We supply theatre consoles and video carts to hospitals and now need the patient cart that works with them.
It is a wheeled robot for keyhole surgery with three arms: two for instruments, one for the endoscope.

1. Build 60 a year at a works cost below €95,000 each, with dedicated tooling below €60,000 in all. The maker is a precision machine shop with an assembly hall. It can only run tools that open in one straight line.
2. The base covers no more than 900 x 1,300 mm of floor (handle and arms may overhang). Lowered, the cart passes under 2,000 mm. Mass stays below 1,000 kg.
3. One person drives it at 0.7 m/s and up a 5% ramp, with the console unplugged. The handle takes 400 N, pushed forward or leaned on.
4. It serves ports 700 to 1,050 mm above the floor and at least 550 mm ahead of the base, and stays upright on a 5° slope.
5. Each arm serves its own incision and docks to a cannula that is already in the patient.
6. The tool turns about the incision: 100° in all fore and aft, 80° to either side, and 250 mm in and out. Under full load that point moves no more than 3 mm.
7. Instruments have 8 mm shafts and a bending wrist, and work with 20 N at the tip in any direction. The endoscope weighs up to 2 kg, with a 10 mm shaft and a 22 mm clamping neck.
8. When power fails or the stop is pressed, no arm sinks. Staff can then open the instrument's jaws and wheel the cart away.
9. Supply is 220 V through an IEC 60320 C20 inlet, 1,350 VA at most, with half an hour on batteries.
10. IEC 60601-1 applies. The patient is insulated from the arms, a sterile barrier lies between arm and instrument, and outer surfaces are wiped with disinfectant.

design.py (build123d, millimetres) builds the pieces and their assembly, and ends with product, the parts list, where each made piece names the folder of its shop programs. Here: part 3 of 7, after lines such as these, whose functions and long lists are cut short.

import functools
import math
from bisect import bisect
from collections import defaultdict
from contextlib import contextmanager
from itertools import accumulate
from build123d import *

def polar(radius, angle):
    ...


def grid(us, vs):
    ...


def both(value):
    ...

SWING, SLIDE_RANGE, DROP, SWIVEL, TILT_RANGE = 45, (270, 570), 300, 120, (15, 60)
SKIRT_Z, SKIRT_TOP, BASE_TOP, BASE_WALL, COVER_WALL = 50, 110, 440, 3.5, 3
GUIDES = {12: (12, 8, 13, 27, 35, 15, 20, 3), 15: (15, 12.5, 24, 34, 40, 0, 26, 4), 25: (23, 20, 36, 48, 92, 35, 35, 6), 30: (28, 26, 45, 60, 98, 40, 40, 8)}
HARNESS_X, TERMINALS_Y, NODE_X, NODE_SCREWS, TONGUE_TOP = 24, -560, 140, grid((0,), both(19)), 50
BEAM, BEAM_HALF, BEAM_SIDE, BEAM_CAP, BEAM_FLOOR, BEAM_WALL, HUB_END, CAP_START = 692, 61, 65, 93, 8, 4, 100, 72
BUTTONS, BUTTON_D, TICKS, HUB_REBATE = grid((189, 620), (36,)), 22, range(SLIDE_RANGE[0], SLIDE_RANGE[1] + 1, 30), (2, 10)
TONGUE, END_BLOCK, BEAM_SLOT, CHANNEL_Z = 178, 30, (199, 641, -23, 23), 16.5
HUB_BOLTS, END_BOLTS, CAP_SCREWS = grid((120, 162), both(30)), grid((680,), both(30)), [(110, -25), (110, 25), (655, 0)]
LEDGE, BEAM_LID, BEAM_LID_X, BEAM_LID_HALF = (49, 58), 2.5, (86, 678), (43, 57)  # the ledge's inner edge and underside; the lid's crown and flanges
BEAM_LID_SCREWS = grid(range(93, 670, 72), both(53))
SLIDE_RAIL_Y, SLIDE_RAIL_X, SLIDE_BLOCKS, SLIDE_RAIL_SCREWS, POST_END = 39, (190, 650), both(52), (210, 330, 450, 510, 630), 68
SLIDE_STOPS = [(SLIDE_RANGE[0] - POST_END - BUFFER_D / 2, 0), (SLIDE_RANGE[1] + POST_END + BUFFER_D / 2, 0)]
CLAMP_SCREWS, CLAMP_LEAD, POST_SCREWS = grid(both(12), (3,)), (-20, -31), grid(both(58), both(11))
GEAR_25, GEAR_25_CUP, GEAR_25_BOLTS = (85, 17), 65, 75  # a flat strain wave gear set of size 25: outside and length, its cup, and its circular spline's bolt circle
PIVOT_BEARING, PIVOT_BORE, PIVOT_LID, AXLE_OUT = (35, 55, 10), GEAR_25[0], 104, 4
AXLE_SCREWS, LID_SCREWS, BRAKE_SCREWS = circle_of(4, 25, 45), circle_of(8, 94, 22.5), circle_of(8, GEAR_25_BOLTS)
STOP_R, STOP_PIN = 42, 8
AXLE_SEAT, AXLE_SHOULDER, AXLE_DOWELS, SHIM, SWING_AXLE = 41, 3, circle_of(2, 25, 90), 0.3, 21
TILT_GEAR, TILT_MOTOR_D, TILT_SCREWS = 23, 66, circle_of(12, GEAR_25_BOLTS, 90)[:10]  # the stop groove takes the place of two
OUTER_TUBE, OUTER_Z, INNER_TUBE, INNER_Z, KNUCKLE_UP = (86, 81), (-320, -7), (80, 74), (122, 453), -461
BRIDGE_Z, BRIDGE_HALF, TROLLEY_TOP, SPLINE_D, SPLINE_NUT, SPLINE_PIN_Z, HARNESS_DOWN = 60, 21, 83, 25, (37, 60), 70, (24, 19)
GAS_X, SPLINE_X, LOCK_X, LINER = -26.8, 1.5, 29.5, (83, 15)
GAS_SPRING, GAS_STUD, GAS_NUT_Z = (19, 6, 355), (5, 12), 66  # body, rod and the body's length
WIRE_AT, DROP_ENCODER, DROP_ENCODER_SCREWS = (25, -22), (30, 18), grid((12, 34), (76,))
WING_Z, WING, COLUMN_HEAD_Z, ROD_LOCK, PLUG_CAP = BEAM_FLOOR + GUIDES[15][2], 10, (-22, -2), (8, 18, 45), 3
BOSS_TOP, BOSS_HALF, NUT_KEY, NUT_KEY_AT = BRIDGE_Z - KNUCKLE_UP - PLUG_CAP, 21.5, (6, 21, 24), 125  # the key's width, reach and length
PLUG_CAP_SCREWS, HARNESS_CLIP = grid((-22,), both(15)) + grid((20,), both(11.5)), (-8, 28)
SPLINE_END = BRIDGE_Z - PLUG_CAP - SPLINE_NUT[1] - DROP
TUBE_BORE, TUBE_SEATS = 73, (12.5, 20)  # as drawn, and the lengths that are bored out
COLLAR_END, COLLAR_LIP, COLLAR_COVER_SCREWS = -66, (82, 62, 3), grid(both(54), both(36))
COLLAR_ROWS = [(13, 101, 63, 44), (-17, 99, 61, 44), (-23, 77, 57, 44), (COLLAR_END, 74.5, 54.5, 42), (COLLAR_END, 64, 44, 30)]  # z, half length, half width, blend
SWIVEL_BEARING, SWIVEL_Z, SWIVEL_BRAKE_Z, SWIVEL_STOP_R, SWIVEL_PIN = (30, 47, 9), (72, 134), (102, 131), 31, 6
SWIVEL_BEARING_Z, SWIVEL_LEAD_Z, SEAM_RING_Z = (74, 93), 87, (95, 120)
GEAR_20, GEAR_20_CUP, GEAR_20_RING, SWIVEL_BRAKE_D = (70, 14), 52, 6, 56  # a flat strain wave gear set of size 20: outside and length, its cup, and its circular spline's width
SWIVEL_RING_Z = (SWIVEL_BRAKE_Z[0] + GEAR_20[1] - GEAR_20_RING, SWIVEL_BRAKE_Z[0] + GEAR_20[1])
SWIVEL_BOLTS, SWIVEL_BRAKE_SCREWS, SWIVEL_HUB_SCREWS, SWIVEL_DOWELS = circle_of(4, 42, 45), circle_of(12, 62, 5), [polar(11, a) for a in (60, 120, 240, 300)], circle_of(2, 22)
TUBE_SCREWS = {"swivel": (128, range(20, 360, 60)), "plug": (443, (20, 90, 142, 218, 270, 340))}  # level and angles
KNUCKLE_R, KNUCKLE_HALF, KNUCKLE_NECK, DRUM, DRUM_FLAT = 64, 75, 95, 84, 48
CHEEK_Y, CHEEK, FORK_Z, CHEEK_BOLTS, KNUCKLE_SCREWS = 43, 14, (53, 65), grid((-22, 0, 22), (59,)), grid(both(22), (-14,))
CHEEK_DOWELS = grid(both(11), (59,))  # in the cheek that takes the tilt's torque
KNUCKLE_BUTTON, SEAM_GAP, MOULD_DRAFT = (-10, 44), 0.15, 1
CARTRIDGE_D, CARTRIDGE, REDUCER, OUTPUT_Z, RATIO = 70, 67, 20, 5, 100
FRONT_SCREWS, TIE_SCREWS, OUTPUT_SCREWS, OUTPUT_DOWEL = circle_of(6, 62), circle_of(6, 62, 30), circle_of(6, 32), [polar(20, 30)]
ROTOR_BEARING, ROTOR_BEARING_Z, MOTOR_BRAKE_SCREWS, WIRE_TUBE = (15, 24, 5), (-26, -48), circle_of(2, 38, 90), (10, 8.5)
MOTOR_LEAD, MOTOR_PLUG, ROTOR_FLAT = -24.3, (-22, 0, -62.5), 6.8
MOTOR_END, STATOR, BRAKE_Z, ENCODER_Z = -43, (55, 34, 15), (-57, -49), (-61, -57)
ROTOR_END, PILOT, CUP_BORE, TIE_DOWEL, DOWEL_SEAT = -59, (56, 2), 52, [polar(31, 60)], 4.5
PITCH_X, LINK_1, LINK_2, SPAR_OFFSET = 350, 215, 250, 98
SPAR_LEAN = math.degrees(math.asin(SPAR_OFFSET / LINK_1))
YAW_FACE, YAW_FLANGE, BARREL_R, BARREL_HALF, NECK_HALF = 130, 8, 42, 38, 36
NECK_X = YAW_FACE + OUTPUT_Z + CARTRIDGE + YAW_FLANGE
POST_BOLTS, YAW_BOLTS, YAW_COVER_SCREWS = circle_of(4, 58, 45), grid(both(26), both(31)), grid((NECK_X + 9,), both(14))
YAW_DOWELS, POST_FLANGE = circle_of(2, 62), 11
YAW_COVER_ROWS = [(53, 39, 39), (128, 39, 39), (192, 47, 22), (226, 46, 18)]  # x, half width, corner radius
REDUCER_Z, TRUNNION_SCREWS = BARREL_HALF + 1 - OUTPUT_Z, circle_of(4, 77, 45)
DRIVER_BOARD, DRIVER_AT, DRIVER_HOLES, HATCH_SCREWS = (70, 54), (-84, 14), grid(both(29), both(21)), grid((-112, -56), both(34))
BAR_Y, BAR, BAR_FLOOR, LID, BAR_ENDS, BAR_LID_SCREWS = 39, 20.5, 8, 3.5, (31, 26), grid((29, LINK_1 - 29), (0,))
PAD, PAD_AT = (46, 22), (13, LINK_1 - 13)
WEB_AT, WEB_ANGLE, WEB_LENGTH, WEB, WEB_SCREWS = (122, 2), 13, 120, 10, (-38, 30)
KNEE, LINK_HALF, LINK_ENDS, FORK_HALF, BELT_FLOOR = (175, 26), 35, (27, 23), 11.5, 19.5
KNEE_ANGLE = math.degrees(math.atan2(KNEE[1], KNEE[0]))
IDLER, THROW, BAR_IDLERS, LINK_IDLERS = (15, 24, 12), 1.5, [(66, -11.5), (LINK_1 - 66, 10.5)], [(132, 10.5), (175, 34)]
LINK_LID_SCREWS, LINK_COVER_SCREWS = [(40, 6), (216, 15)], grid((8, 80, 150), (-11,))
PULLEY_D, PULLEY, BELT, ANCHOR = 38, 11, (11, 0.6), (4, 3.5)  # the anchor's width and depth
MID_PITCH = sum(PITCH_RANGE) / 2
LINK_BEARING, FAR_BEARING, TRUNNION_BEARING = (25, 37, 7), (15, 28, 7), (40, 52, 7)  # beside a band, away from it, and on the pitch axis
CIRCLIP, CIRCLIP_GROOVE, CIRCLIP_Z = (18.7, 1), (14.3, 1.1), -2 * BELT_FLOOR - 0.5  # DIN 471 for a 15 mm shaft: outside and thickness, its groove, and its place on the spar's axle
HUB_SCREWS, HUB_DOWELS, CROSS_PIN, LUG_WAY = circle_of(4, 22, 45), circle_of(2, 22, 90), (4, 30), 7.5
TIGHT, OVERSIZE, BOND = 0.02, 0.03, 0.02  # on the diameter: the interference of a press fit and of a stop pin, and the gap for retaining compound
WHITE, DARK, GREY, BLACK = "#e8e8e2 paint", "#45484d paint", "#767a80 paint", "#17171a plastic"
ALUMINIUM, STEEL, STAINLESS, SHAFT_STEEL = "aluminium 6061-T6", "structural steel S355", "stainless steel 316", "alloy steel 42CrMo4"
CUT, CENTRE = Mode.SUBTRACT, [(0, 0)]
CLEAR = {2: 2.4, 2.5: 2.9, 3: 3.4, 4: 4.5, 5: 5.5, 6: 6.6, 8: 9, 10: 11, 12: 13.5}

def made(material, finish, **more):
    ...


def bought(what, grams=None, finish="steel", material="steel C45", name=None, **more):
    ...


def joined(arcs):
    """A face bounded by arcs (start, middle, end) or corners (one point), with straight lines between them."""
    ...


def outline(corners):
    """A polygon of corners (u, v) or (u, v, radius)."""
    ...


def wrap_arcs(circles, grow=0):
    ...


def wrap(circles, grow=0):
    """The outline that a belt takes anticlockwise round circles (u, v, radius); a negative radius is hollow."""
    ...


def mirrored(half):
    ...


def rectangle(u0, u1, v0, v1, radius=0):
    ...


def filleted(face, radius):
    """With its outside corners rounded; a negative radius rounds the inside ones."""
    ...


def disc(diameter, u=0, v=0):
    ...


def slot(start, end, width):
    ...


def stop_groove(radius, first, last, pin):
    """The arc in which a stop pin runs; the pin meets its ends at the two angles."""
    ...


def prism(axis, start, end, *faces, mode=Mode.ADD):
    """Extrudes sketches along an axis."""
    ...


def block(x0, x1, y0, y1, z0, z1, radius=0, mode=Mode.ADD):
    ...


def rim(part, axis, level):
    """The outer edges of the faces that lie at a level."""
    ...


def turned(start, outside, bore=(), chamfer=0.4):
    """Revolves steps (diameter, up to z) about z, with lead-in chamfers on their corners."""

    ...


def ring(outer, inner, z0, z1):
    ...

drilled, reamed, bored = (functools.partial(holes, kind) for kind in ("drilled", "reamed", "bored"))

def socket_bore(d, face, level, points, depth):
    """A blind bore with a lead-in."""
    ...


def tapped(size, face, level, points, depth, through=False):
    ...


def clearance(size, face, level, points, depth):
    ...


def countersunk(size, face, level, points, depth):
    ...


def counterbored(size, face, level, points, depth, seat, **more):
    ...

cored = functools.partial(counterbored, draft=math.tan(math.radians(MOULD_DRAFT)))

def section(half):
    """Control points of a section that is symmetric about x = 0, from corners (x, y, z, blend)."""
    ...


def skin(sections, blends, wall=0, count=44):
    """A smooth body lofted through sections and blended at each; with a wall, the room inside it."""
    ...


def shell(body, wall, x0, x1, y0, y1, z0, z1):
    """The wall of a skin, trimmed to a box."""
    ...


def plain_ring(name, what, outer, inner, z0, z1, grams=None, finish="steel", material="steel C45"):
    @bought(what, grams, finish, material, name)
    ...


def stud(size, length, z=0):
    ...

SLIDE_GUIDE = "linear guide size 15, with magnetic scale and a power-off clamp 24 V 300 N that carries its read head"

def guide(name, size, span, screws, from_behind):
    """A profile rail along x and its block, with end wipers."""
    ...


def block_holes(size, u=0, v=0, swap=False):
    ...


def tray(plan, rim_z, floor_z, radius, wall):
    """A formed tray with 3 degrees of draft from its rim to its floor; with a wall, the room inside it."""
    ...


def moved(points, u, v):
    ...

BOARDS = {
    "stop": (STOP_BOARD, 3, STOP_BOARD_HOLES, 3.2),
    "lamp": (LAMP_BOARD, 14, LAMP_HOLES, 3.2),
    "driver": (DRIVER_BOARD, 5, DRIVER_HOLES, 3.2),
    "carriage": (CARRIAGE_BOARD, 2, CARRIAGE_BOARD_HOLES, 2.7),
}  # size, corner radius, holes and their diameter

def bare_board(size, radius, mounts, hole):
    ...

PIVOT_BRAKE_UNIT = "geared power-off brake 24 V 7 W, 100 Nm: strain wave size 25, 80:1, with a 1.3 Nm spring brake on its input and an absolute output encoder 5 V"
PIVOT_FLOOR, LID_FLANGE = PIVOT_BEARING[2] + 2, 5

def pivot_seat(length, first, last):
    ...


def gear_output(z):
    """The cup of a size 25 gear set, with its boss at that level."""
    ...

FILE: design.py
def pivot_lid():
    turned(-PIVOT_FLOOR, [(PIVOT_BORE - 0.04, -LID_FLANGE), (PIVOT_LID, 0)], [(PIVOT_BEARING[1] - TIGHT, SHIM - 2), (50, 0)])
    countersunk(4, "+Z", 0, LID_SCREWS, LID_FLANGE)


@made(ALUMINIUM, "aluminium")
def make_pivot_lid():
    with BuildPart() as part:
        pivot_lid()
        countersunk(4, "+Z", 0, BRAKE_SCREWS, PIVOT_FLOOR)
    return part.part


@made(ALUMINIUM, "aluminium")
def make_drum_lid():
    with BuildPart() as part:
        pivot_lid()
    return part.part


# The stack is measured, and the shim peeled to give the bearing pair 0.02 of preload.
make_shim = plain_ring("Preload shim", "laminated shim ring 45 x 55, peeled in steps of 0.025", PIVOT_BEARING[1] - 0.1, 45, 0, SHIM, None, "stainless steel", "stainless steel 304")


@bought(PIVOT_BRAKE_UNIT, 620, "blackened steel")
def make_pivot_brake():
    top = BEAM_SIDE - PIVOT_FLOOR
    with BuildPart() as part:
        turned(SWING_AXLE + 5, [(PIVOT_BORE - 0.04, top)], [(GEAR_25_CUP + 0.1, SWING_AXLE + GEAR_25[1] + 0.1), (0, top - AXLE_SHOULDER - 0.5), (AXLE_SEAT + 3, top)], 0.8)
        tapped(4, "+Z", top, BRAKE_SCREWS, 10)
    return part.part


@bought(PIVOT_BRAKE_UNIT, 150)
def make_pivot_brake_hub():
    with BuildPart() as part:
        gear_output(SWING_AXLE)
    return part.part


# ---------------------------------------------------------------- beam and drop column

SPLINE, ROD_LOCK_UNIT = "ball spline 25 mm with keyed cylindrical nut", "power-off rod lock 24 V 8 W 400 N with 8 mm rod and fall catch"


def terminal_box(name, what, height, grams):
    @bought(what, grams, "#8f9499 plastic", "PA6", name)
    def make_box():
        with BuildPart() as part:
            block(-15, 15, -25, 25, 0, height, 3)
            clearance(3, "+Z", height, NODE_SCREWS, height)
        return part.part

    return make_box


make_terminals = terminal_box("Distribution block", "fused distribution block 48 V 60 A with keyed sockets, each way 10 A at 36 V and 5 A on each of two 24 V rails", 20, 60)
make_beam_node = terminal_box("Beam node", "CAN input and output module 24 V: 4 brake outputs of 1 A, 4 encoder and 6 button inputs", 10, 25)

@made(ALUMINIUM, WHITE)
def make_beam_hub():
    with BuildPart() as part:
        prism("Z", 0, BEAM_SIDE, outline([(HUB_END, -BEAM_HALF), (HUB_END, BEAM_HALF), (-BEAM_HALF, BEAM_HALF, BEAM_HALF), (-BEAM_HALF, -BEAM_HALF, BEAM_HALF)]))
        tongue = [(HUB_END - 5, 56), (HUB_END, 56), (HUB_END, 48, 6.5), (TONGUE, 48, 6)]
        prism("Z", BEAM_FLOOR, TONGUE_TOP, outline(tongue + [(c[0], -c[1], *c[2:]) for c in reversed(tongue)]))
        prism("Z", 0, HUB_REBATE[1], filleted(rectangle(-85, HUB_END - 4, -85, 85) - slot((0, 0), (TONGUE, 0), 2 * (BEAM_HALF - HUB_REBATE[0])), 9), mode=CUT)
        prism("Z", BEAM_SIDE - LID_FLANGE, BEAM_SIDE, disc(PIVOT_LID + 0.4), mode=CUT)
        pivot_seat(BEAM_SIDE, 180 - SWING, 180 + SWING)
        drilled(12, "+X", TONGUE, [(0, CHANNEL_Z)], TONGUE - PIVOT_BORE / 2 + 1, through=False, point=118)
        prism("Z", CHANNEL_Z - 6.5, TONGUE_TOP, slot((TONGUE - 12, 0), (TONGUE + 10, 0), 18), mode=CUT)  # the harness rises here, clear of the buffer
        tapped(8, "-Z", BEAM_FLOOR, HUB_BOLTS, 20)
        tapped(3, "+Z", BEAM_SIDE, BEAM_LID_SCREWS[:2], 8)
        tapped(3, "+Z", TONGUE_TOP, moved(NODE_SCREWS, NODE_X, 0), 8)
    return part.part


def beam_profile():
    room = BEAM_HALF - BEAM_WALL
    return outline(mirrored([(BEAM_HALF, 0, 5), (BEAM_HALF, BEAM_SIDE), (LEDGE[0], BEAM_SIDE), LEDGE, (room, LEDGE[1], 1), (room, BEAM_FLOOR, 1)]))


@made("aluminium 6063-T6", WHITE)
def make_beam():
    with BuildPart() as part:
        prism("X", HUB_END, BEAM, beam_profile())
        block(*BEAM_SLOT, 0, BEAM_FLOOR, 6, CUT)
        countersunk(8, "-Z", 0, HUB_BOLTS + END_BOLTS, BEAM_FLOOR)
        countersunk(4, "-Z", 0, grid(SLIDE_RAIL_SCREWS, both(SLIDE_RAIL_Y)), BEAM_FLOOR)
        tapped(6, "-Z", 0, SLIDE_STOPS, BEAM_FLOOR, True)
        tapped(3, "+Z", BEAM_SIDE, BEAM_LID_SCREWS[2:], BEAM_SIDE - LEDGE[1], True)
        for face, y in zip(("-Y", "+Y"), both(BEAM_HALF)):
            drilled(BUTTON_D - 3, face, y, BUTTONS, BEAM_WALL)
            prism("Y", y - 0.3, y + 0.3, *(slot((x, 7), (x, 14), 1.6) for x in TICKS), mode=CUT)
    return part.part


@made(ALUMINIUM, WHITE)
def make_beam_end():
    with BuildPart() as part:
        half, ledge, under = BEAM_HALF - BEAM_WALL - 0.1, LEDGE[0] - 0.2, LEDGE[1] - 0.2
        prism("X", BEAM - END_BLOCK, BEAM, outline(mirrored([(half, BEAM_FLOOR, 1.2), (half, under, 1.2), (ledge - 3.2, under, 3.1), (ledge - 3.2, BEAM_SIDE)])))
        tapped(8, "-Z", BEAM_FLOOR, END_BOLTS, 20)
    return part.part


@made("aluminium 5052-H32", "aluminium")
def make_beam_lid():
    """Screwed to the hub and along both ledges, it ties the slotted channel's halves into a box against twist.
    At the end of the slide the beam twists 0.02 mrad for each Nm, so that 20 N move the cannula 0.3 to 0.5 mm."""
    t, (crown, flange), top = BEAM_LID, BEAM_LID_HALF, BEAM_CAP - COVER_WALL
    under = [(crown - t, top - t, t), (crown - t, BEAM_SIDE, 2 * t), (flange, BEAM_SIDE)]
    over = [(flange, BEAM_SIDE + t), (crown, BEAM_SIDE + t, t), (crown, top, 2 * t)]
    with BuildPart() as part:
        prism("X", *BEAM_LID_X, outline(mirrored(under + over)))
        clearance(3, "+Z", BEAM_SIDE + t, BEAM_LID_SCREWS, t)
        tapped(3, "+Z", top, CAP_SCREWS, t, True)
    return part.part


@functools.cache
def cap_body(wall):
    return tray(rectangle(CAP_START, BEAM, *both(BEAM_HALF), 14), BEAM_SIDE, BEAM_CAP, 11, wall)


@made("ABS", "#64676c paint")
def make_beam_cap():
    with BuildPart() as part:
        add(cap_body(0).cut(cap_body(COVER_WALL)))
        block(0, BEAM + 5, *both(BEAM_HALF + 5), 0, BEAM_SIDE + 0.2, mode=CUT)
        countersunk(3, "+Z", BEAM_CAP, CAP_SCREWS, COVER_WALL)
    return part.part


def slide_guide():
    return guide("Slide", 15, SLIDE_RAIL_X, SLIDE_RAIL_SCREWS, True)


@bought(SLIDE_GUIDE, 260, "blackened steel")
def make_slide_clamp():
    width, height, top, wide = GUIDES[15][:4]
    with BuildPart() as part:
        block(-24, 24, *both(wide / 2), 0.2 * top, top)
        block(-24, 24, *both(width / 2 + 0.02), 0, height + 0.05, mode=CUT)
        tapped(4, "+Z", top, CLAMP_SCREWS, 7)
    return part.part


def trolley_screws():
    return [p for x in SLIDE_BLOCKS for y in both(SLIDE_RAIL_Y) for p in block_holes(15, x, y)] + moved(CLAMP_SCREWS, 0, -SLIDE_RAIL_Y)


@made(ALUMINIUM, "aluminium")
def make_trolley():
    with BuildPart() as part:
        block(-72, 72, -56, 56, WING_Z, WING_Z + WING, 4)
        block(-72, 72, *both(BRIDGE_HALF), WING_Z + WING, TROLLEY_TOP, 4)
        block(-POST_END, POST_END, -19, 19, COLUMN_HEAD_Z[1], WING_Z, 4)
        block(-46, 46, *both(BOSS_HALF + 1.5), COLUMN_HEAD_Z[1], BRIDGE_Z, 5, CUT)
        clearance(4, "+Z", WING_Z + WING, trolley_screws(), WING)
        tapped(8, "-Z", COLUMN_HEAD_Z[1], POST_SCREWS, 18)
        bored(SPLINE_D, "+Z", TROLLEY_TOP, [(SPLINE_X, 0)], TROLLEY_TOP - BRIDGE_Z)
        countersunk(4, "+Z", TROLLEY_TOP, [(LOCK_X, 0)], TROLLEY_TOP - BRIDGE_Z)
        drilled(CLEAR[GAS_STUD[0]], "+Z", TROLLEY_TOP, [(GAS_X, 0)], TROLLEY_TOP - BRIDGE_Z, recess=(15, TROLLEY_TOP - GAS_NUT_Z))
        drilled(4, "+Z", WING_Z + WING, [CLAMP_LEAD], WING)
        reamed(8, "+Y", BRIDGE_HALF, [(SPLINE_X, SPLINE_PIN_Z)], 2 * BRIDGE_HALF)
        tapped(3, "-Y", -BRIDGE_HALF, DROP_ENCODER_SCREWS, 7)
    return part.part


# The gas spring carries the 17.3 kg of an arm with its tool: its rod hangs on the trolley, and its body's nose bears up on the plug cap.
# It is filled for its arm, to 173 N at the top of the drop and 210 N at the bottom, so that the arm never sinks with the rod lock open.
# That is 57 J; the 37 N that are over at the bottom are about what its seal and the guide hold by friction.
BALANCER_UNIT = "gas traction spring 6/19, stroke 305, 173 N, with M5 stud"


@bought(BALANCER_UNIT, 300, "blackened steel")
def make_balancer():
    body, rod, long = GAS_SPRING
    with BuildPart() as part:
        turned(-long, [(body, 0)], [(0, 5 - long), (rod + 0.06, 0)], 1)
    return part.part


@bought(BALANCER_UNIT, 85)
def make_balancer_rod():
    _, rod, long = GAS_SPRING
    with BuildPart() as part:
        stud(*GAS_STUD)
        turned(0, [(rod + 2, PLUG_CAP - 0.5), (rod, long - 7)], chamfer=0)
    return part.part


@bought("miniature draw-wire encoder 5 V, 350 mm, absolute, with 0.5 mm wire", 30, BLACK, "PA6-GF30")
def make_drop_encoder():
    (side, thick), x = DROP_ENCODER, sum(x for x, _ in DROP_ENCODER_SCREWS) / 2
    with BuildPart() as part:
        prism("Y", -BRIDGE_HALF - thick, -BRIDGE_HALF, rectangle(x - side / 2, x + side / 2, TROLLEY_TOP - 1 - side, TROLLEY_TOP - 1, 3))
        counterbored(3, "-Y", -BRIDGE_HALF - thick, DROP_ENCODER_SCREWS, thick, 3.5)
    return part.part


make_wire_stop = plain_ring("Wire stop", "swaged end stop for 0.5 mm wire", 5, 0.5, -5, 0, None, "copper", "copper")


@made(ALUMINIUM, "aluminium")
def make_column_head():
    low, high = COLUMN_HEAD_Z
    with BuildPart() as part:
        block(-70, 70, -50, 50, low, high, 30)
        bored(OUTER_TUBE[0] + 0.1, "-Z", low, CENTRE, OUTER_Z[1] - low, through=False)
        block(-42, 42, -23, 23, OUTER_Z[1], high, 8, CUT)
        counterbored(8, "-Z", low, POST_SCREWS, high - low, 9)
        tapped(4, "-Z", low, COLLAR_COVER_SCREWS, 10)
    return part.part


@functools.cache
def column_collar_body(wall):
    rings = [section([(half_x, y, z, blend) for y in both(half_y)]) for z, half_x, half_y, blend in COLLAR_ROWS]
    return skin(rings, [0, 5, 16, 6, 0], wall)


@made("ABS", WHITE)
def make_column_collar():
    """One of two halves, which meet along the beam."""
    with BuildPart() as part:
        shell(column_collar_body, COVER_WALL, -110, 110, 2 * SEAM_GAP, 70, COLLAR_END - 1, COLUMN_HEAD_Z[1] + 0.3)
        prism("Z", COLLAR_END - 1, COLLAR_END + COVER_WALL + 1, disc(OUTER_TUBE[0] + 0.6), mode=CUT)
        clearance(4, "-Z", COLLAR_END, [(x, y) for x, y in COLLAR_COVER_SCREWS if y > 0], COVER_WALL)
    return part.part


@made("ABS", WHITE)
def make_collar_lip():
    half_x, half_y, thick = COLLAR_LIP
    with BuildPart() as part:
        block(*both(half_x), *both(half_y), -thick, 0, 38)
        prism("Z", -thick, 0, disc(OUTER_TUBE[0] + 0.6), mode=CUT)
        clearance(4, "+Z", 0, COLLAR_COVER_SCREWS, thick)
    return part.part


@made(ALUMINIUM, WHITE)
def make_outer_tube():
    with BuildPart() as part:
        low, high = OUTER_Z
        turned(low, [(OUTER_TUBE[0], high)], [(LINER[0], low + LINER[1]), (OUTER_TUBE[1], high)], 0)
    return part.part


# The liner in the outer tube's mouth is the lower guide, and the spline nut the upper one. At 66 Nm it takes 350 N at most, or 0.4 MPa.
# The inner tube runs in it on a hard white PTFE coat; the wiper below only keeps dirt out.
make_liner = plain_ring("Liner", "PTFE-faced steel guide bush 80 x 83 x 15, wrapped", LINER[0] - 2 * BOND, INNER_TUBE[0] + 0.12, 0, LINER[1], None, "zinc steel", "steel")
make_wiper = plain_ring("Wiper", "self-adhesive soft wiper ring 80 x 86 x 3", OUTER_TUBE[0], INNER_TUBE[0] + 0.2, -3, 0, None, "#b9bbb8 plastic", "TPU")


def radial(radius, end):
    z, angles = TUBE_SCREWS[end]
    return [(Vector(*polar(1, angle)), Vector(*polar(radius, angle), z)) for angle in angles]


@made(ALUMINIUM, WHITE)
def make_inner_tube():
    with BuildPart() as part:
        low, high = INNER_Z
        turned(low, [(INNER_TUBE[0], high)], [(INNER_TUBE[1], low + TUBE_SEATS[0]), (TUBE_BORE, high - TUBE_SEATS[1]), (INNER_TUBE[1], high)], 0)
        for end in TUBE_SCREWS:
            for out, at in radial(INNER_TUBE[0] / 2, end):
                drilled(CLEAR[4], out, None, [at], 4, sink=9.6)
    return part.part


def boss_outline():
    (left, y), round_nut = PLUG_CAP_SCREWS[1], (SPLINE_X, 0, BOSS_HALF)
    return wrap([round_nut, (left, y, BOSS_HALF - y), (GAS_X, 0, 12), (left, -y, BOSS_HALF - y), round_nut, (LOCK_X - 1, 0, 11.2)])


def nut_key(grow):
    width, reach, _ = NUT_KEY
    return Rot(0, 0, NUT_KEY_AT) * rectangle(SPLINE_D / 2 + 1, reach + 10 * grow, *both(width / 2 + grow), 2.6)


@made(ALUMINIUM, "aluminium")
def make_tube_plug():
    low, high, axis = INNER_Z[1] - TUBE_SEATS[1], INNER_Z[1], [(SPLINE_X, 0)]
    with BuildPart() as part:
        prism("Z", low, high, disc(INNER_TUBE[1] - 0.06))
        prism("Z", high, BOSS_TOP, boss_outline())
        bored(SPLINE_NUT[0] + 2 * BOND, "+Z", BOSS_TOP, axis, SPLINE_NUT[1], through=False)
        prism("Z", BOSS_TOP - NUT_KEY[2], BOSS_TOP, Pos(SPLINE_X, 0) * nut_key(0.02), mode=CUT)
        prism("Z", low, BOSS_TOP - SPLINE_NUT[1], disc(SPLINE_NUT[0] - 4, *axis[0]), mode=CUT)
        bored(ROD_LOCK[1] + 2 * BOND, "+Z", BOSS_TOP, [(LOCK_X, 0)], ROD_LOCK[2], through=False)
        bored(GAS_SPRING[0] + 2 * BOND, "+Z", BOSS_TOP, [(GAS_X, 0)], BOSS_TOP - low)
        for x, deep in ((GAS_X, SPLINE_NUT[1]), (LOCK_X, ROD_LOCK[2])):  # the bores lie too close for a wall between them
            block(*sorted((x, SPLINE_X)), *both(5.5), BOSS_TOP - deep, BOSS_TOP, mode=CUT)
        drilled(13, "-Z", low, [(LOCK_X, 0)], BOSS_TOP - ROD_LOCK[2] - low)
        drilled(8, "-Z", low, [HARNESS_DOWN], high - low)
        drilled(3, "-Z", low, [WIRE_AT], high - low)
        tapped(3, "+Z", BOSS_TOP, PLUG_CAP_SCREWS, 10)
        tapped(3, "-Z", low, [HARNESS_CLIP], 7)
        for out, at in radial(INNER_TUBE[1] / 2, "plug"):
            tapped(4, out, None, [at], 7)
    return part.part


@made(STEEL, "zinc steel")
def make_plug_cap():
    """The arm hangs from it on the gas spring and the rod lock, and at the end of the drop on the spline nut."""
    with BuildPart() as part:
        prism("Z", 0, PLUG_CAP, boss_outline())
        prism("Z", 0, PLUG_CAP, disc(SPLINE_D + 2, SPLINE_X, 0), disc(ROD_LOCK[0] + 2, LOCK_X, 0), disc(GAS_SPRING[1] + 4, GAS_X, 0), mode=CUT)
        countersunk(3, "+Z", PLUG_CAP, PLUG_CAP_SCREWS, PLUG_CAP)
    return part.part


@bought("screw-mount cable tie saddle M3, with tie", 1, "white plastic", "PA6")
def make_tie_saddle():
    with BuildPart() as part:
        prism("Z", 0, 2, rectangle(-4, 4, -4, 4, 2))
        clearance(3, "+Z", 2, CENTRE, 2)
    return part.part


@bought(SPLINE, 1420, material="bearing steel 100Cr6")
def make_spline_shaft():
    with BuildPart() as part:
        turned(SPLINE_END, [(SPLINE_D, TROLLEY_TOP)])
        prism("Z", SPLINE_END, BRIDGE_Z, *(disc(4, 0, y) for y in both(SPLINE_D / 2)), mode=CUT)
        reamed(8, "+Y", SPLINE_D / 2, [(0, SPLINE_PIN_Z)], SPLINE_D)
        tapped(6, "-Z", SPLINE_END, CENTRE, 18)
    return part.part


@bought(SPLINE, 250, material="bearing steel 100Cr6")
def make_spline_nut():
    with BuildPart() as part:
        ring(SPLINE_NUT[0], SPLINE_D + 0.1, -SPLINE_NUT[1], 0)
        prism("Z", -SPLINE_NUT[1], 0, *(disc(3.9, 0, y) for y in both(SPLINE_D / 2)))
        prism("Z", 1 - NUT_KEY[2], -1, nut_key(0))
    return part.part


@bought("countersunk shaft end washer 6.6 x 32 x 4")
def make_spline_washer():
    with BuildPart() as part:
        prism("Z", -4, 0, disc(32))
        countersunk(6, "-Z", -4, CENTRE, 4)
    return part.part


make_rod_lock = plain_ring("Rod lock", ROD_LOCK_UNIT, ROD_LOCK[1], ROD_LOCK[0] + 0.04, -ROD_LOCK[2], 0, 70, "blackened steel")


@bought(ROD_LOCK_UNIT, 140)
def make_lock_rod():
    with BuildPart() as part:
        turned(SPLINE_END, [(ROD_LOCK[0], BRIDGE_Z)])
        tapped(4, "+Z", BRIDGE_Z, CENTRE, 10)
    return part.part


# ---------------------------------------------------------------- swivel and knuckle

# The swivel's gear set is 70 x 14 and bears 69 Nm for a moment; 1.3 Nm x 50 holds 65 Nm, or 115 N at the cannula. It takes 4 Nm to turn back.
SWIVEL_BRAKE = "hollow geared power-off brake 24 V 7 W, 60 Nm: strain wave size 20, 50:1, with a 1.3 Nm spring brake on its input, bore 12"
SWIVEL_ENCODER = "absolute spacer-ring encoder 5 V 17 bit, 30 x 47 x 10"


@made(ALUMINIUM, WHITE)
def make_swivel_housing():
    low, high, spigot = SWIVEL_Z[0], SEAM_RING_Z[1], INNER_TUBE[1] - 0.06
    bore = [(42, SWIVEL_BEARING_Z[0]), (SWIVEL_BEARING[1] - TIGHT, SWIVEL_BRAKE_Z[0]), (GEAR_20_CUP + 2, SWIVEL_RING_Z[0]), (GEAR_20[0], high)]
    with BuildPart() as part:
        turned(low, [(spigot, SEAM_RING_Z[0] + 2), (INNER_TUBE[0], high)], bore)
        prism("Z", low, low + 4, stop_groove(SWIVEL_STOP_R, 180 - SWIVEL, 180 + SWIVEL, SWIVEL_PIN), mode=CUT)
        tapped(3, "+Z", SWIVEL_RING_Z[0], SWIVEL_BRAKE_SCREWS, 8)
        drilled(3, "+X", spigot / 2, [(0, SWIVEL_LEAD_Z)], 15)  # for the encoder's lead
    return part.part


@made(ALUMINIUM, "aluminium")
def make_swivel_spigot():
    """It enters the inner tube. Twelve screws draw it onto the housing, with the gear's circular spline between them."""
    low, high = SWIVEL_RING_Z[1], SWIVEL_Z[1]
    with BuildPart() as part:
        turned(low, [(GEAR_20[0] - 0.04, SEAM_RING_Z[1] + 0.3), (INNER_TUBE[1] - 0.06, high)], [(SWIVEL_BRAKE_D + 0.4, high)])
        clearance(3, "+Z", high, SWIVEL_BRAKE_SCREWS, high - low)
        for out, at in radial(INNER_TUBE[1] / 2, "swivel"):
            tapped(4, out, None, [at], 9, True)
    return part.part


@made("ABS", BLACK)
def make_seam_ring():
    with BuildPart() as part:
        ring(INNER_TUBE[0], INNER_TUBE[1] + 0.2, 0, 2)
    return part.part


@made(SHAFT_STEEL, "steel")
def make_swivel_shaft():
    top = SWIVEL_BRAKE_Z[0] - 0.2  # the gear's output clamps the bearings' inner rings
    with BuildPart() as part:
        turned(FORK_Z[1], [(72, SWIVEL_Z[0] - 1), (35, SWIVEL_BEARING_Z[0]), (SWIVEL_BEARING[0] + TIGHT, top)], [(12, top)])
        tapped(6, "-Z", FORK_Z[1], SWIVEL_BOLTS, SWIVEL_Z[0] - 1 - FORK_Z[1], True)
        reamed(SWIVEL_PIN, "-Z", FORK_Z[1], [(SWIVEL_STOP_R, 0)], SWIVEL_Z[0] - 1 - FORK_Z[1])
        counterbored(4, "-Z", FORK_Z[1], SWIVEL_HUB_SCREWS, top - FORK_Z[1], 4.5)
        reamed(4, "+Z", top, SWIVEL_DOWELS, 7, through=False)
    return part.part


make_swivel_sleeve = plain_ring("Swivel sleeve", "nylon cable sleeve 10 x 12 x 67", 12 - 2 * BOND, 10, FORK_Z[1], SWIVEL_BRAKE_Z[1] + 1, None, "white plastic", "PA6")


@bought(SWIVEL_BRAKE, 330, "blackened steel")
def make_swivel_brake():
    (low, high), top = SWIVEL_RING_Z, SWIVEL_BRAKE_Z[1]
    with BuildPart() as part:
        turned(low, [(GEAR_20[0] - 0.04, high), (SWIVEL_BRAKE_D, top)], [(GEAR_20_CUP + 0.1, high - 0.4), (13, top)])
        clearance(3, "+Z", high, SWIVEL_BRAKE_SCREWS, high - low)
    return part.part


@bought(SWIVEL_BRAKE, 70)
def make_swivel_brake_hub():
    low, high = SWIVEL_BRAKE_Z[0], SWIVEL_RING_Z[1] - 0.5
    with BuildPart() as part:
        turned(low, [(35, low + 2), (GEAR_20_CUP, high)], [(12, high)])
        tapped(4, "-Z", low, SWIVEL_HUB_SCREWS, 9)
        bored(4, "-Z", low, SWIVEL_DOWELS, 6, through=False)
    return part.part


make_swivel_encoder = plain_ring("Swivel encoder", SWIVEL_ENCODER, SWIVEL_BEARING[1] - 0.06, 35.6, 0, 10, 25)
make_swivel_encoder_ring = plain_ring("Swivel encoder ring", SWIVEL_ENCODER, 35.4, SWIVEL_BEARING[0] + 0.06, 0, 10, 20)


@made(ALUMINIUM, "aluminium")
def make_fork_plate():
    low, high = FORK_Z
    with BuildPart() as part:
        block(-30, 38, -CHEEK_Y, CHEEK_Y, low, high, 3)
        drilled(14, "-Z", low, CENTRE, high - low, sink=17)
        countersunk(6, "-Z", low, SWIVEL_BOLTS, high - low)
        reamed(SWIVEL_PIN, "-Z", low, [(SWIVEL_STOP_R, 0)], high - low)
        for face, y in zip(("-Y", "+Y"), both(CHEEK_Y)):
            tapped(6, face, y, CHEEK_BOLTS, 14)
        reamed(5, "-Y", -CHEEK_Y, CHEEK_DOWELS, 9, through=False)
    return part.part


@made(ALUMINIUM, "aluminium")
def make_cheek():
    with BuildPart() as part:
        prism("Y", 0, CHEEK, wrap([(0, 0, 50), (22, FORK_Z[1] - 8, 8), (-22, FORK_Z[1] - 8, 8)]))
        bored(PIVOT_BEARING[0] + 0.04, "-Y", 0, CENTRE, DRUM / 2 + AXLE_OUT - CHEEK_Y, through=False)
        clearance(5, "+Y", CHEEK, AXLE_SCREWS, CHEEK)
        reamed(5, "+Y", CHEEK, AXLE_DOWELS + CHEEK_DOWELS, CHEEK)
        clearance(6, "+Y", CHEEK, CHEEK_BOLTS, CHEEK)
        reamed(STOP_PIN, "+Y", CHEEK, [(0, -STOP_R)], CHEEK)
        tapped(4, "+Y", CHEEK, KNUCKLE_SCREWS, 9)
    return part.part


@made(ALUMINIUM, WHITE)
def make_drum():
    """z is the tilt axis, and y points down."""
    top, rear, front = DRUM - LID_FLANGE, PIVOT_LID / 2, KNUCKLE_R - 4
    arc = lambda r, *angles: [Vector(*polar(r, a)) for a in angles]
    flat = math.degrees(math.acos(DRUM_FLAT / front))
    with BuildPart() as part:
        prism("Z", 0, top, filleted(joined([arc(front, flat, 55, 72), arc(rear, 84, 180, 276), arc(front, 288, 305, 360 - flat)]), -10))
        pivot_seat(DRUM, 90 - TILT_RANGE[1], 90 - TILT_RANGE[0])
        countersunk(4, "-Z", 0, TILT_SCREWS, PIVOT_FLOOR)
        bored(42, "+X", DRUM_FLAT, [(0, DRUM / 2)], 12)
        bored(42, "-X", -rear, [(0, DRUM / 2)], 16)  # way in for the driver
        tapped(6, "+X", DRUM_FLAT, moved(POST_BOLTS, 0, DRUM / 2), 14, True)
        # The cable way runs out into the rear opening, so that no edge passes under the fork's hole at any tilt
        prism("Y", -rear - 4, -10, rectangle(-rear - 10, 0, PIVOT_FLOOR + TILT_GEAR, 54, 6), mode=CUT)
    return part.part


def drafted(face, way):
    return Solid.extrude_taper(face, way, MOULD_DRAFT)


def knuckle_body(side, wall):
    """From the seam outward."""
    slab = drafted(Plane.XZ.location * wrap([(0, 0, KNUCKLE_R), (36, 50, 18), (-36, 50, 18)], 0.6 - wall), (0, side * (KNUCKLE_HALF - wall), 0))
    top, radius = SEAM_RING_Z[0] - 0.3 - wall, KNUCKLE_NECK / 2 - wall
    neck = Solid.revolve(Plane.XZ.location * outline([(0, 55), (radius, 55), (radius, top - 1.2, 5 - wall), (0, top + 4.4)]), 360, Axis.Z)
    return slab.fillet(14 - wall, rim(slab, "Y", side * (KNUCKLE_HALF - wall))).fuse(neck).solid()


def knuckle_openings(side):
    """For the yaw post and for the swivel."""
    window = drafted(Plane.XZ.location * outline([(0, 0), *(polar(100, a) for a in (-106.5, -60, -15, 29.5))]), (0, side * (CHEEK_Y + 0.5), 0))
    return [window, Solid.make_cylinder(INNER_TUBE[0] / 2 - 2.5, 30, Plane((0, 0, 80)))]


def knuckle_cover(side):
    face, y = "+Y" if side > 0 else "-Y", side * KNUCKLE_HALF
    add(knuckle_body(side, 0).cut(knuckle_body(side, 2.5), *knuckle_openings(side)))
    block(-70, 70, *sorted((SEAM_GAP * side, 80 * side)), -70, 100, mode=Mode.INTERSECT)
    prism("Y", y - 0.7, y + 0.7, Face(disc(70).outer_wire(), [disc(67.6).outer_wire()]), mode=CUT)
    add([drafted(Pos(0, y - side, 0) * Plane.XZ.location * disc(12.5, *p), (0, side * (CHEEK_Y + CHEEK) - y + side, 0)) for p in KNUCKLE_SCREWS])
    cored(4, face, y, KNUCKLE_SCREWS, KNUCKLE_HALF - CHEEK_Y - CHEEK, 15)
    drilled(12.1, face, y, [KNUCKLE_BUTTON], 3)


@made("ABS", WHITE)
def make_knuckle_cover_left():
    with BuildPart() as part:
        knuckle_cover(1)
    return part.part


@made("ABS", WHITE)
def make_knuckle_cover_right():
    with BuildPart() as part:
        knuckle_cover(-1)
    return part.part


# ---------------------------------------------------------------- drive cartridge

GEAR_UNIT = "flat strain wave reducer size 20, 100:1, 28 Nm rated, 57 Nm peak, with sealed crossed roller output for 90 Nm of tilt"
MOTOR, MOTOR_BRAKE, MOTOR_ENCODER = "frameless servo motor 36 V 100 W 0.4 Nm", "thin power-off brake 36 V 5 W 0.6 Nm", "dual absolute encoder 5 V, motor 17 bit and output 19 bit"


@bought(GEAR_UNIT, 290)
def make_reducer():
    with BuildPart() as part:
        turned(-REDUCER, [(CARTRIDGE_D - 0.04, 0)], [(PILOT[0], PILOT[1] - REDUCER), (40.5, -12.1), (50.1, 0)])
        bored(3, "-Z", -REDUCER, TIE_DOWEL, DOWEL_SEAT + 0.5, through=False)
        tapped(3, "+Z", 0, FRONT_SCREWS, 8)
        tapped(3, "-Z", -REDUCER, TIE_SCREWS, 8)
    return part.part


@bought(GEAR_UNIT, 190)
def make_reducer_output():
    with BuildPart() as part:
        turned(-12, [(50, OUTPUT_Z)], [(WIRE_TUBE[0] + 2 * BOND, OUTPUT_Z)])
        tapped(4, "+Z", OUTPUT_Z, OUTPUT_SCREWS, 9)
        bored(3, "+Z", OUTPUT_Z, OUTPUT_DOWEL, 5, through=False)
    return part.part


def on_flat(name, what, outer, z0, z1, grams):
    """A hub that is bored to suit the flats of the rotor shaft."""

    @bought(what, grams, name=name)
    def make_hub():
        with BuildPart() as part:
            ring(outer, ROTOR_BEARING[0] + 2 * BOND, z0, z1)
            block(ROTOR_FLAT + BOND, ROTOR_FLAT + 2, -5, 5, z0, z1)
        return part.part

    return make_hub


make_wave_generator = on_flat("Wave generator", GEAR_UNIT, 40, -REDUCER + 0.5, -12.5, 55)
make_stator = plain_ring("Stator", MOTOR, *STATOR[:2], -42, -42 + STATOR[2], 150, "copper", "copper")
make_magnet_ring = plain_ring("Magnet ring", MOTOR, STATOR[1] - 1, 17.04, -40, -29, 50)
make_motor_brake_hub = on_flat("Motor brake hub", MOTOR_BRAKE, 26, BRAKE_Z[0] + 0.5, BRAKE_Z[1] - 0.5, 18)
make_encoder_disc = plain_ring("Encoder disc", MOTOR_ENCODER, 26, ROTOR_BEARING[0] + 2 * BOND, ROTOR_END, ENCODER_Z[1] - 0.2, 4)
make_output_disc = plain_ring("Output disc", MOTOR_ENCODER, 26, WIRE_TUBE[0] + 2 * BOND, ENCODER_Z[0], ROTOR_END - 0.3, 4)  # the wire tube turns it with the joint


def motor_ring(name, what, span, grams, finish, material):
    @bought(what, grams, finish, material, name)
    def make_ring():
        with BuildPart() as part:
            ring(46, 26.1, *span)
            clearance(3, "-Z", span[0], MOTOR_BRAKE_SCREWS, span[1] - span[0])
        return part.part

    return make_ring


make_motor_brake = motor_ring("Motor brake", MOTOR_BRAKE, BRAKE_Z, 65, "blackened steel", "steel C45")
make_motor_encoder = motor_ring("Motor encoder", MOTOR_ENCODER, ENCODER_Z, 12, "green", "FR4")


@made(ALUMINIUM, "aluminium")
def make_motor_housing():
    seat = ROTOR_BEARING_Z[0]
    with BuildPart() as part:
        front = PILOT[1] - REDUCER - 0.2
        bore = [(STATOR[0] + 0.04, seat - 1), (44, seat), (ROTOR_BEARING[1] + BOND, seat + ROTOR_BEARING[2]), (21, -REDUCER), (44, front)]
        turned(MOTOR_END, [(CARTRIDGE_D - 0.04, -REDUCER), (PILOT[0] - 0.02, front)], bore)
        reamed(3, "+Z", -REDUCER, TIE_DOWEL, -REDUCER - MOTOR_END)
        clearance(3, "+Z", -REDUCER, TIE_SCREWS, -REDUCER - MOTOR_END)
    return part.part


@made(ALUMINIUM, "aluminium")
def make_motor_cup():
    with BuildPart() as part:
        turned(-CARTRIDGE, [(CARTRIDGE_D - 0.04, MOTOR_END), (STATOR[0], MOTOR_END + 1)], [(CUP_BORE, BRAKE_Z[1]), (21, ROTOR_BEARING_Z[1]), (ROTOR_BEARING[1] + BOND, MOTOR_END + 1)])
        counterbored(3, "-Z", -CARTRIDGE, TIE_SCREWS, CARTRIDGE + MOTOR_END, 3)
        reamed(3, "-Z", -CARTRIDGE, TIE_DOWEL, CARTRIDGE + MOTOR_END)
        tapped(3, "-Z", BRAKE_Z[1], MOTOR_BRAKE_SCREWS, MOTOR_END + 1 - BRAKE_Z[1], True)
        drilled(3, "-Z", BRAKE_Z[1], [(MOTOR_LEAD, 0)], MOTOR_END + 1 - BRAKE_Z[1])  # for the motor's leads
        block(-40, -20, -5, 5, -CARTRIDGE, ENCODER_Z[1], mode=CUT)
    return part.part


@made(SHAFT_STEEL, "steel")
def make_rotor_shaft():
    with BuildPart() as part:
        turned(ROTOR_END, [(ROTOR_BEARING[0] + 0.01, MOTOR_END), (17, ROTOR_BEARING_Z[0]), (ROTOR_BEARING[0] + 0.01, -12.5)], [(11, -12.5)], 0.3)
        prism("X", ROTOR_FLAT, ROTOR_FLAT + 1, rectangle(-9, 9, ROTOR_END - 5, BRAKE_Z[1] - 0.5, 3), rectangle(-9, 9, -REDUCER + 0.5, -7, 3), mode=CUT)
    return part.part


@made(STAINLESS, "stainless steel")
def make_wire_tube():
    with BuildPart() as part:
        ring(*WIRE_TUBE, ENCODER_Z[0], OUTPUT_Z + 5)
    return part.part


# ---------------------------------------------------------------- yaw link


def output_holes(face, level, depth, dowel_at):
    """What meets a reducer's output: screws, the wire tube as its pilot, and a dowel."""
    clearance(4, face, level, OUTPUT_SCREWS, depth)
    reamed(WIRE_TUBE[0], face, level, CENTRE, depth)
    reamed(3, face, level, dowel_at, depth)


@made(ALUMINIUM, "aluminium")
def make_yaw_post():
    with BuildPart() as part:
        turned(DRUM_FLAT, [(72, DRUM_FLAT + POST_FLANGE), (47, YAW_FACE)], [(40, YAW_FACE - 8), (0, YAW_FACE)])
        reamed(WIRE_TUBE[0], "+Z", YAW_FACE, CENTRE, 8)
        clearance(4, "+Z", YAW_FACE, OUTPUT_SCREWS, 8)
        reamed(3, "+Z", YAW_FACE, [(x, -y) for x, y in OUTPUT_DOWEL], 6, through=False)
        clearance(6, "-Z", DRUM_FLAT, POST_BOLTS, POST_FLANGE)
    return part.part

@made(ALUMINIUM, "aluminium")
def make_yaw_flange():
    with BuildPart() as part:
        block(*both(NECK_HALF), *both(BARREL_HALF), 0, YAW_FLANGE, 8)
        prism("Z", -1.5, 0, disc(CUP_BORE - 0.12))
        drilled(24, "+Z", YAW_FLANGE, CENTRE, YAW_FLANGE + 1.5)
        reamed(3, "+Z", YAW_FLANGE, [(x, -y) for x, y in TIE_DOWEL], YAW_FLANGE)
        reamed(4, "+Z", YAW_FLANGE, YAW_DOWELS, YAW_FLANGE)
        counterbored(3, "+Z", YAW_FLANGE, TIE_SCREWS, YAW_FLANGE, 5)
        clearance(5, "+Z", YAW_FLANGE, YAW_BOLTS, YAW_FLANGE)
    return part.part


@made(ALUMINIUM, WHITE)
def make_pitch_housing():
    """z is the pitch axis, and x the yaw axis."""
    end, (x, y), (long, wide) = NECK_X - PITCH_X, DRIVER_AT, DRIVER_BOARD
    with BuildPart() as part:
        block(end, 0, *both(NECK_HALF), *both(BARREL_HALF))
        prism("Z", *both(BARREL_HALF), disc(2 * BARREL_R))
        fillet([e for e in part.edges().filter_by(Axis.Z) if -30 < e.center().X < -10], 20)
        prism("Z", -BARREL_HALF, 4 - BARREL_HALF, disc(2 * BARREL_R + 1), mode=CUT)
        socket_bore(CARTRIDGE_D, "-Z", 4 - BARREL_HALF, CENTRE, REDUCER_Z + BARREL_HALF - 4)
        prism("Z", REDUCER_Z, BARREL_HALF, disc(52), mode=CUT)
        countersunk(3, "+Z", BARREL_HALF, FRONT_SCREWS, BARREL_HALF - REDUCER_Z)
        tapped(3, "-Z", 4 - BARREL_HALF, TRUNNION_SCREWS, 8)
        prism("Y", -NECK_HALF, y, rectangle(x - long / 2 - 2, x + long / 2 + 2, *both(wide / 2 + 2), 6), mode=CUT)  # room for the driver
        prism("Y", y, y + 6, rectangle(x - 23, x + 23, *both(wide / 2 + 2), 6), rectangle(x - long / 2 - 2, x + long / 2 + 2, -15, 15, 6), mode=CUT)
        tapped(3, "-Y", y, moved(DRIVER_HOLES, x, 0), 7)
        tapped(3, "-Y", -NECK_HALF, HATCH_SCREWS, 8)
        tapped(5, "-X", end, YAW_BOLTS, 12)
        reamed(4, "-X", end, YAW_DOWELS, 8, through=False)
        drilled(14, "-X", end, CENTRE, 20)
        drilled(10, "-X", end, [(0, -27)], -end - CARTRIDGE_D / 2 + 1)
        for face, z in zip(("-Z", "+Z"), both(BARREL_HALF)):
            tapped(3, face, z, moved(YAW_COVER_SCREWS, -PITCH_X, 0), 7)
    return part.part


@made("aluminium 5052-H32", WHITE)
def make_hatch():
    with BuildPart() as part:
        block(DRIVER_AT[0] - 39, DRIVER_AT[0] + 42, *both(BARREL_HALF), 0, 2, 4)
        clearance(3, "+Z", 2, HATCH_SCREWS, 2)
    return part.part


@made("FR4", "green")
def make_driver_board():
    with BuildPart() as part:
        bare_board(*BOARDS["driver"])
    return part.part


@functools.cache
def yaw_cover_body(wall):
    """Its flanks fall away from the seam."""
    corners = lambda z, half, a: [(3, -half - 0.02 * a, z, 2.5), (a, -half + 0.02 * a, z, 20), (half, -a, z, 20)]
    both_flanks = lambda lower: section(lower + [(x, -y, z, blend) for x, y, z, blend in lower[::-1]])
    return skin([both_flanks(corners(z, half, half - 0.586 * radius)) for z, half, radius in YAW_COVER_ROWS], [0, 25, 20, 0], wall, 28)


def yaw_cover_span(start, end):
    """The room between two drafted end faces."""
    return drafted(Pos(SEAM_GAP, 0, 0) * Plane.YZ.location * rectangle(-60, 60, start, end), (60, 0, 0))


def yaw_cover_window():
    end = YAW_COVER_ROWS[-1][0]
    return drafted(Plane.YZ.location * rectangle(*both(NECK_HALF + 1), end - 8, end + 8), (BARREL_HALF + 0.3, 0, 0))


@made("ABS", WHITE)
def make_yaw_cover():
    """One of two halves; z is the yaw axis."""
    start, (end, half, _) = YAW_COVER_ROWS[0][0] + 0.2, YAW_COVER_ROWS[-1]
    screws = [(y, z) for z, y in YAW_COVER_SCREWS]
    with BuildPart() as part:
        add(yaw_cover_body(0) & yaw_cover_span(start, end - 0.2))
        add([yaw_cover_body(2) & yaw_cover_span(start - 1, end - 2.2), yaw_cover_window()], mode=CUT)
        add([drafted(Pos(half - 1, 0, 0) * Plane.YZ.location * disc(10.3, *p), (BARREL_HALF - half + 1, 0, 0)) for p in screws])
        cored(3, "+X", half + 1, screws, half + 1 - BARREL_HALF, half - BARREL_HALF - 2)
    return part.part


# ---------------------------------------------------------------- parallelogram


BACKED = -IDLER[1] / 2 - BELT[1]
FIRST_WHEELS = [(0, 0, PULLEY_D / 2), (*BAR_IDLERS[0], BACKED), (LINK_1, 0, PULLEY_D / 2), (*BAR_IDLERS[1], BACKED)]
SECOND_WHEELS = [(0, 0, PULLEY_D / 2), (*LINK_IDLERS[0], BACKED), (LINK_2, 0, PULLEY_D / 2), (*LINK_IDLERS[1], IDLER[1] / 2)]


def mid_wrap(wheels, k):
    middle = wrap_arcs(wheels)[k][1] - Vector(*wheels[k][:2])
    return math.degrees(math.atan2(middle.Y, middle.X))


# Where each pulley holds its band: in the middle of the wrap at mid pitch, so that the anchor never leaves it
ANCHOR_AT = {
    "trunnion": mid_wrap(FIRST_WHEELS, 0) - MID_PITCH,
    "elbow axle": mid_wrap(FIRST_WHEELS, 2) - MID_PITCH,
    "elbow pulley": mid_wrap(SECOND_WHEELS, 0) - MID_PITCH,
    "spar axle": mid_wrap(SECOND_WHEELS, 2) - MID_PITCH + 90 + SPAR_LEAN,
}


def anchor_outline(grow=0):
    width, depth = ANCHOR
    return slot((PULLEY_D / 2 - depth + width / 2, 0), (PULLEY_D / 2 + width / 2, 0), width + grow)


def anchor_groove(pulley, z0, z1):
    prism("Z", z0, z1, Rot(0, 0, ANCHOR_AT[pulley]) * anchor_outline(), mode=CUT)


@made("aluminium 7075-T6", WHITE)
def make_trunnion():
    """The pulley that stands still on the pitch axis; z points out to the left."""
    seat = BAR_Y + BAR_FLOOR
    with BuildPart() as part:
        turned(BARREL_HALF - 4, [(2 * BARREL_R, BARREL_HALF), (TRUNNION_BEARING[0] + 3, BAR_Y), (TRUNNION_BEARING[0] + TIGHT, seat), (PULLEY_D, seat + PULLEY + 0.5)], [(24, seat + PULLEY + 0.5)])
        anchor_groove("trunnion", seat + 0.5, seat + PULLEY + 0.5)
        countersunk(3, "+Z", BARREL_HALF, TRUNNION_SCREWS, 4)
    return part.part


def bar_outline(grow=0):
    return wrap([(0, 0, BAR_ENDS[0]), (LINK_1, 0, BAR_ENDS[1])], grow)


def web_screws():
    return moved([polar(along, WEB_ANGLE) for along in WEB_SCREWS], *WEB_AT)


def link_bar(side):
    """z counts outward from the inner face."""
    prism("Z", 0, BAR, bar_outline())
    prism("Z", BAR_FLOOR, BAR, bar_outline(-3), mode=CUT)
    prism("Z", BAR_FLOOR, BAR, *(disc(8, *p) for p in BAR_LID_SCREWS))
    tapped(3, "+Z", BAR, BAR_LID_SCREWS, 8)
    countersunk(5, "+Z", BAR_FLOOR, [(x, side * y) for x, y in web_screws()], BAR_FLOOR)


@made(ALUMINIUM, WHITE)
def make_right_bar():
    with BuildPart() as part:
        link_bar(1)
        output_holes("+Z", BAR_FLOOR, BAR_FLOOR, OUTPUT_DOWEL)
        clearance(4, "+Z", BAR_FLOOR, moved(HUB_SCREWS, LINK_1, 0), BAR_FLOOR)
        reamed(12, "+Z", BAR_FLOOR, [(LINK_1, 0)], BAR_FLOOR)
        reamed(4, "+Z", BAR_FLOOR, moved(HUB_DOWELS, LINK_1, 0), BAR_FLOOR)
    return part.part


make_elbow_bush = plain_ring("Elbow bush", "nylon cable bush 8 x 12 x 5", 12.04, 8, BAR_FLOOR - 5, BAR_FLOOR, None, "white plastic", "PA6")


@made(ALUMINIUM, WHITE)
def make_left_bar():
    with BuildPart() as part:
        link_bar(-1)
        bored(TRUNNION_BEARING[1] + BOND, "-Z", 0, CENTRE, TRUNNION_BEARING[2], through=False)
        bored(LINK_BEARING[1] + BOND, "+Z", BAR_FLOOR, [(LINK_1, 0)], LINK_BEARING[2], through=False)
        prism("Z", 0, BAR_FLOOR, disc(TRUNNION_BEARING[1] - 4), disc(LINK_BEARING[1] - 4, LINK_1, 0), mode=CUT)
        tapped(4, "+Z", BAR_FLOOR, moved(BAR_IDLERS, THROW, 0), BAR_FLOOR, True)
    return part.part


@made(ALUMINIUM, WHITE)
def make_bar_lid():
    with BuildPart() as part:
        prism("Z", 0, LID - 0.5, bar_outline())
        fillet(rim(part, "Z", LID - 0.5), 2)
        prism("Z", LID - 0.5, LID, *(slot((x - (PAD[0] - PAD[1]) / 2, 0), (x + (PAD[0] - PAD[1]) / 2, 0), PAD[1]) for x in PAD_AT))
        countersunk(3, "+Z", LID, BAR_LID_SCREWS, LID)
    return part.part


@made(ALUMINIUM, WHITE)
def make_web():
    with BuildPart() as part:
        block(*both(WEB_LENGTH / 2), *both(WEB / 2), *both(BAR_Y))
        for face, z in zip(("-Z", "+Z"), both(BAR_Y)):
            tapped(5, face, z, grid(WEB_SCREWS, (0,)), 14)
    return part.part


def link_outline(grow=0):
    x, y = KNEE
    return wrap([(0, 0, LINK_ENDS[0]), (x - 5, y - LINK_ENDS[0] - 41.5, -40), (LINK_2, 0, LINK_ENDS[1]), (x, y, LINK_ENDS[0])], grow)


LINK_TOP = Rot(0, 0, KNEE_ANGLE) * Plane((0, LINK_ENDS[0], 0), (1, 0, 0), (0, 1, 0)).location


def link_top_screws(height):
    return Plane(LINK_TOP).z_dir, None, [(LINK_TOP * Pos(x, -z, height)).position for x, z in LINK_COVER_SCREWS]


@made(ALUMINIUM, WHITE)
def make_bent_link():
    lid, elbow = LINK_HALF - 3, [(0, 0), (LINK_2, 0)]
    with BuildPart() as part:
        prism("Z", *both(LINK_HALF), link_outline())
        fillet(rim(part, "Z", LINK_HALF) + rim(part, "Z", -LINK_HALF), 2)
        for side, face, pocket in ((1, "+Z", link_outline(-3)), (-1, "-Z", filleted(link_outline(-3) - disc(2 * LINK_ENDS[0] - 5), 3.5))):
            prism("Z", *sorted((side * lid, side * LINK_HALF)), link_outline(-3), mode=CUT)
            prism("Z", *sorted((side * BELT_FLOOR, side * lid)), pocket, mode=CUT)
            prism("Z", *sorted((side * BELT_FLOOR, side * lid)), *(disc(9, *p) for p in LINK_LID_SCREWS))
            tapped(3, face, side * lid, LINK_LID_SCREWS, 8)
            _, seat, width = LINK_BEARING if side > 0 else FAR_BEARING
            bored(seat + BOND, face, side * BELT_FLOOR, elbow[side < 0 :], width, through=False)
            prism("Z", *sorted((side * (FORK_HALF - 1), side * BELT_FLOOR)), *(disc(seat - 4, *p) for p in elbow[side < 0 :]), mode=CUT)
        reamed(FAR_BEARING[0], "-Z", -lid, CENTRE, lid)
        prism("Z", -3, BELT_FLOOR, disc(21), mode=CUT)
        tapped(4, "+Z", BELT_FLOOR, moved(LINK_IDLERS, THROW, 0), BELT_FLOOR - FORK_HALF, True)
        for face, y in zip(("-Y", "+Y"), both(LINK_ENDS[0] + 1)):
            reamed(CROSS_PIN[0], face, y, [(0, 20 - BAR_Y - BAR_FLOOR - 0.5)], 22)
        prism("Y", -40, 60, rectangle(LINK_2 - 46, LINK_2 + 40, *both(FORK_HALF), 10), mode=CUT)
        prism("Y", -6, 60, rectangle(-8, 100, -3, FORK_HALF, 6), mode=CUT)  # cable way
        prism("Y", 8, 60, rectangle(80, LINK_2, -3, FORK_HALF, 6), mode=CUT)
        tapped(3, *link_top_screws(0), 8)
    return part.part


@made("aluminium 5052-H32", WHITE)
def make_link_lid():
    with BuildPart() as part:
        prism("Z", 0, 3, link_outline(-3.3))
        prism("Z", 0, 3, disc(PULLEY_D + 1.5), disc(14.1, LINK_2, 0), mode=CUT)
        clearance(3, "+Z", 3, LINK_LID_SCREWS, 3)
    return part.part


@made("PA12", WHITE)
def make_link_cover():
    with BuildPart() as part:
        prism("Z", *both(LINK_HALF - 7), link_outline(2))
        prism("Z", *both(LINK_HALF), link_outline(), mode=CUT)
        prism("Z", *both(LINK_HALF), outline([(-20, 14), (KNEE[0], 30), (LINK_2 - 20, 20), (LINK_2 - 8, 60), (-20, 60)]), mode=Mode.INTERSECT)
        prism("Y", 0, 60, rectangle(LINK_2 - 54, LINK_2 + 40, *both(FORK_HALF + 3), 13), mode=CUT)
        countersunk(3, *link_top_screws(2), 2)
    return part.part


@bought("ribbed silicone blanking plug for a 14 mm hole", 1, "#2c2e31 plastic", "silicone")
def make_pivot_cap():
    with BuildPart() as part:
        turned(-3, [(14.8, 0), (19, 1)])
    return part.part


def pulley_axle(which, circlip=False):
    journal = FAR_BEARING[0] + 0.01
    groove = [(journal, CIRCLIP_Z - CIRCLIP_GROOVE[1]), (CIRCLIP_GROOVE[0], CIRCLIP_Z)] * circlip
    turned(-43.5, [*groove, (journal, FORK_HALF - 1 - BELT_FLOOR), (LINK_BEARING[0] + 0.01, -0.5), (LINK_BEARING[0] + 3, 0), (PULLEY_D, PULLEY)], [(6, PULLEY)], 0.3)
    anchor_groove(which, 0, PULLEY)
    reamed(CROSS_PIN[0], "+Y", FAR_BEARING[0] / 2, [(0, -20)], FAR_BEARING[0])


@made(STAINLESS, "stainless steel")
def make_pulley_axle():
    with BuildPart() as part:
        pulley_axle("elbow axle")
    return part.part


@made(STAINLESS, "stainless steel")
def make_spar_axle():
    with BuildPart() as part:
        pulley_axle("spar axle", circlip=True)
    return part.part


@bought("circlip DIN 471 15 x 1", None, "stainless steel", "stainless spring steel 301", flexible=True)
def make_circlip():  # its lugs are left out
    outside, thick = CIRCLIP
    with BuildPart() as part:
        ring(outside, CIRCLIP_GROOVE[0], 0, thick)
        block(0, outside, -1, 1, 0, thick, mode=CUT)
    return part.part


ELBOW_SPACER = BAR_Y + BAR_FLOOR - LINK_BEARING[2] - (LINK_HALF - 3) - 0.1  # from the bent link to the inner ring in the left bar, less the play
make_elbow_spacer = plain_ring("Elbow spacer", "stainless spacer ring 25.1 x 28 x 7.9", LINK_BEARING[0] + 3, LINK_BEARING[0] + 0.1, 0, ELBOW_SPACER, None, "stainless steel", "stainless steel 304")


@made(STAINLESS, "stainless steel")
def make_elbow_pulley():
    """Two dowels hold its timing on the right bar: 32 Nm shears them with 115 MPa."""
    with BuildPart() as part:
        turned(BELT_FLOOR - LINK_BEARING[2], [(LINK_BEARING[0] + 0.01, BELT_FLOOR), (LINK_BEARING[0] + 3, BELT_FLOOR + 0.5), (PULLEY_D, BELT_FLOOR + 0.5 + PULLEY), (29, BAR_Y), (11.97, BAR_Y + 3)], [(8, BAR_Y + 3)], 0.3)
        anchor_groove("elbow pulley", BELT_FLOOR + 0.5, BELT_FLOOR + 0.5 + PULLEY)
        tapped(4, "+Z", BAR_Y, HUB_SCREWS, 10)
        reamed(4, "+Z", BAR_Y, HUB_DOWELS, 7, through=False)
    return part.part
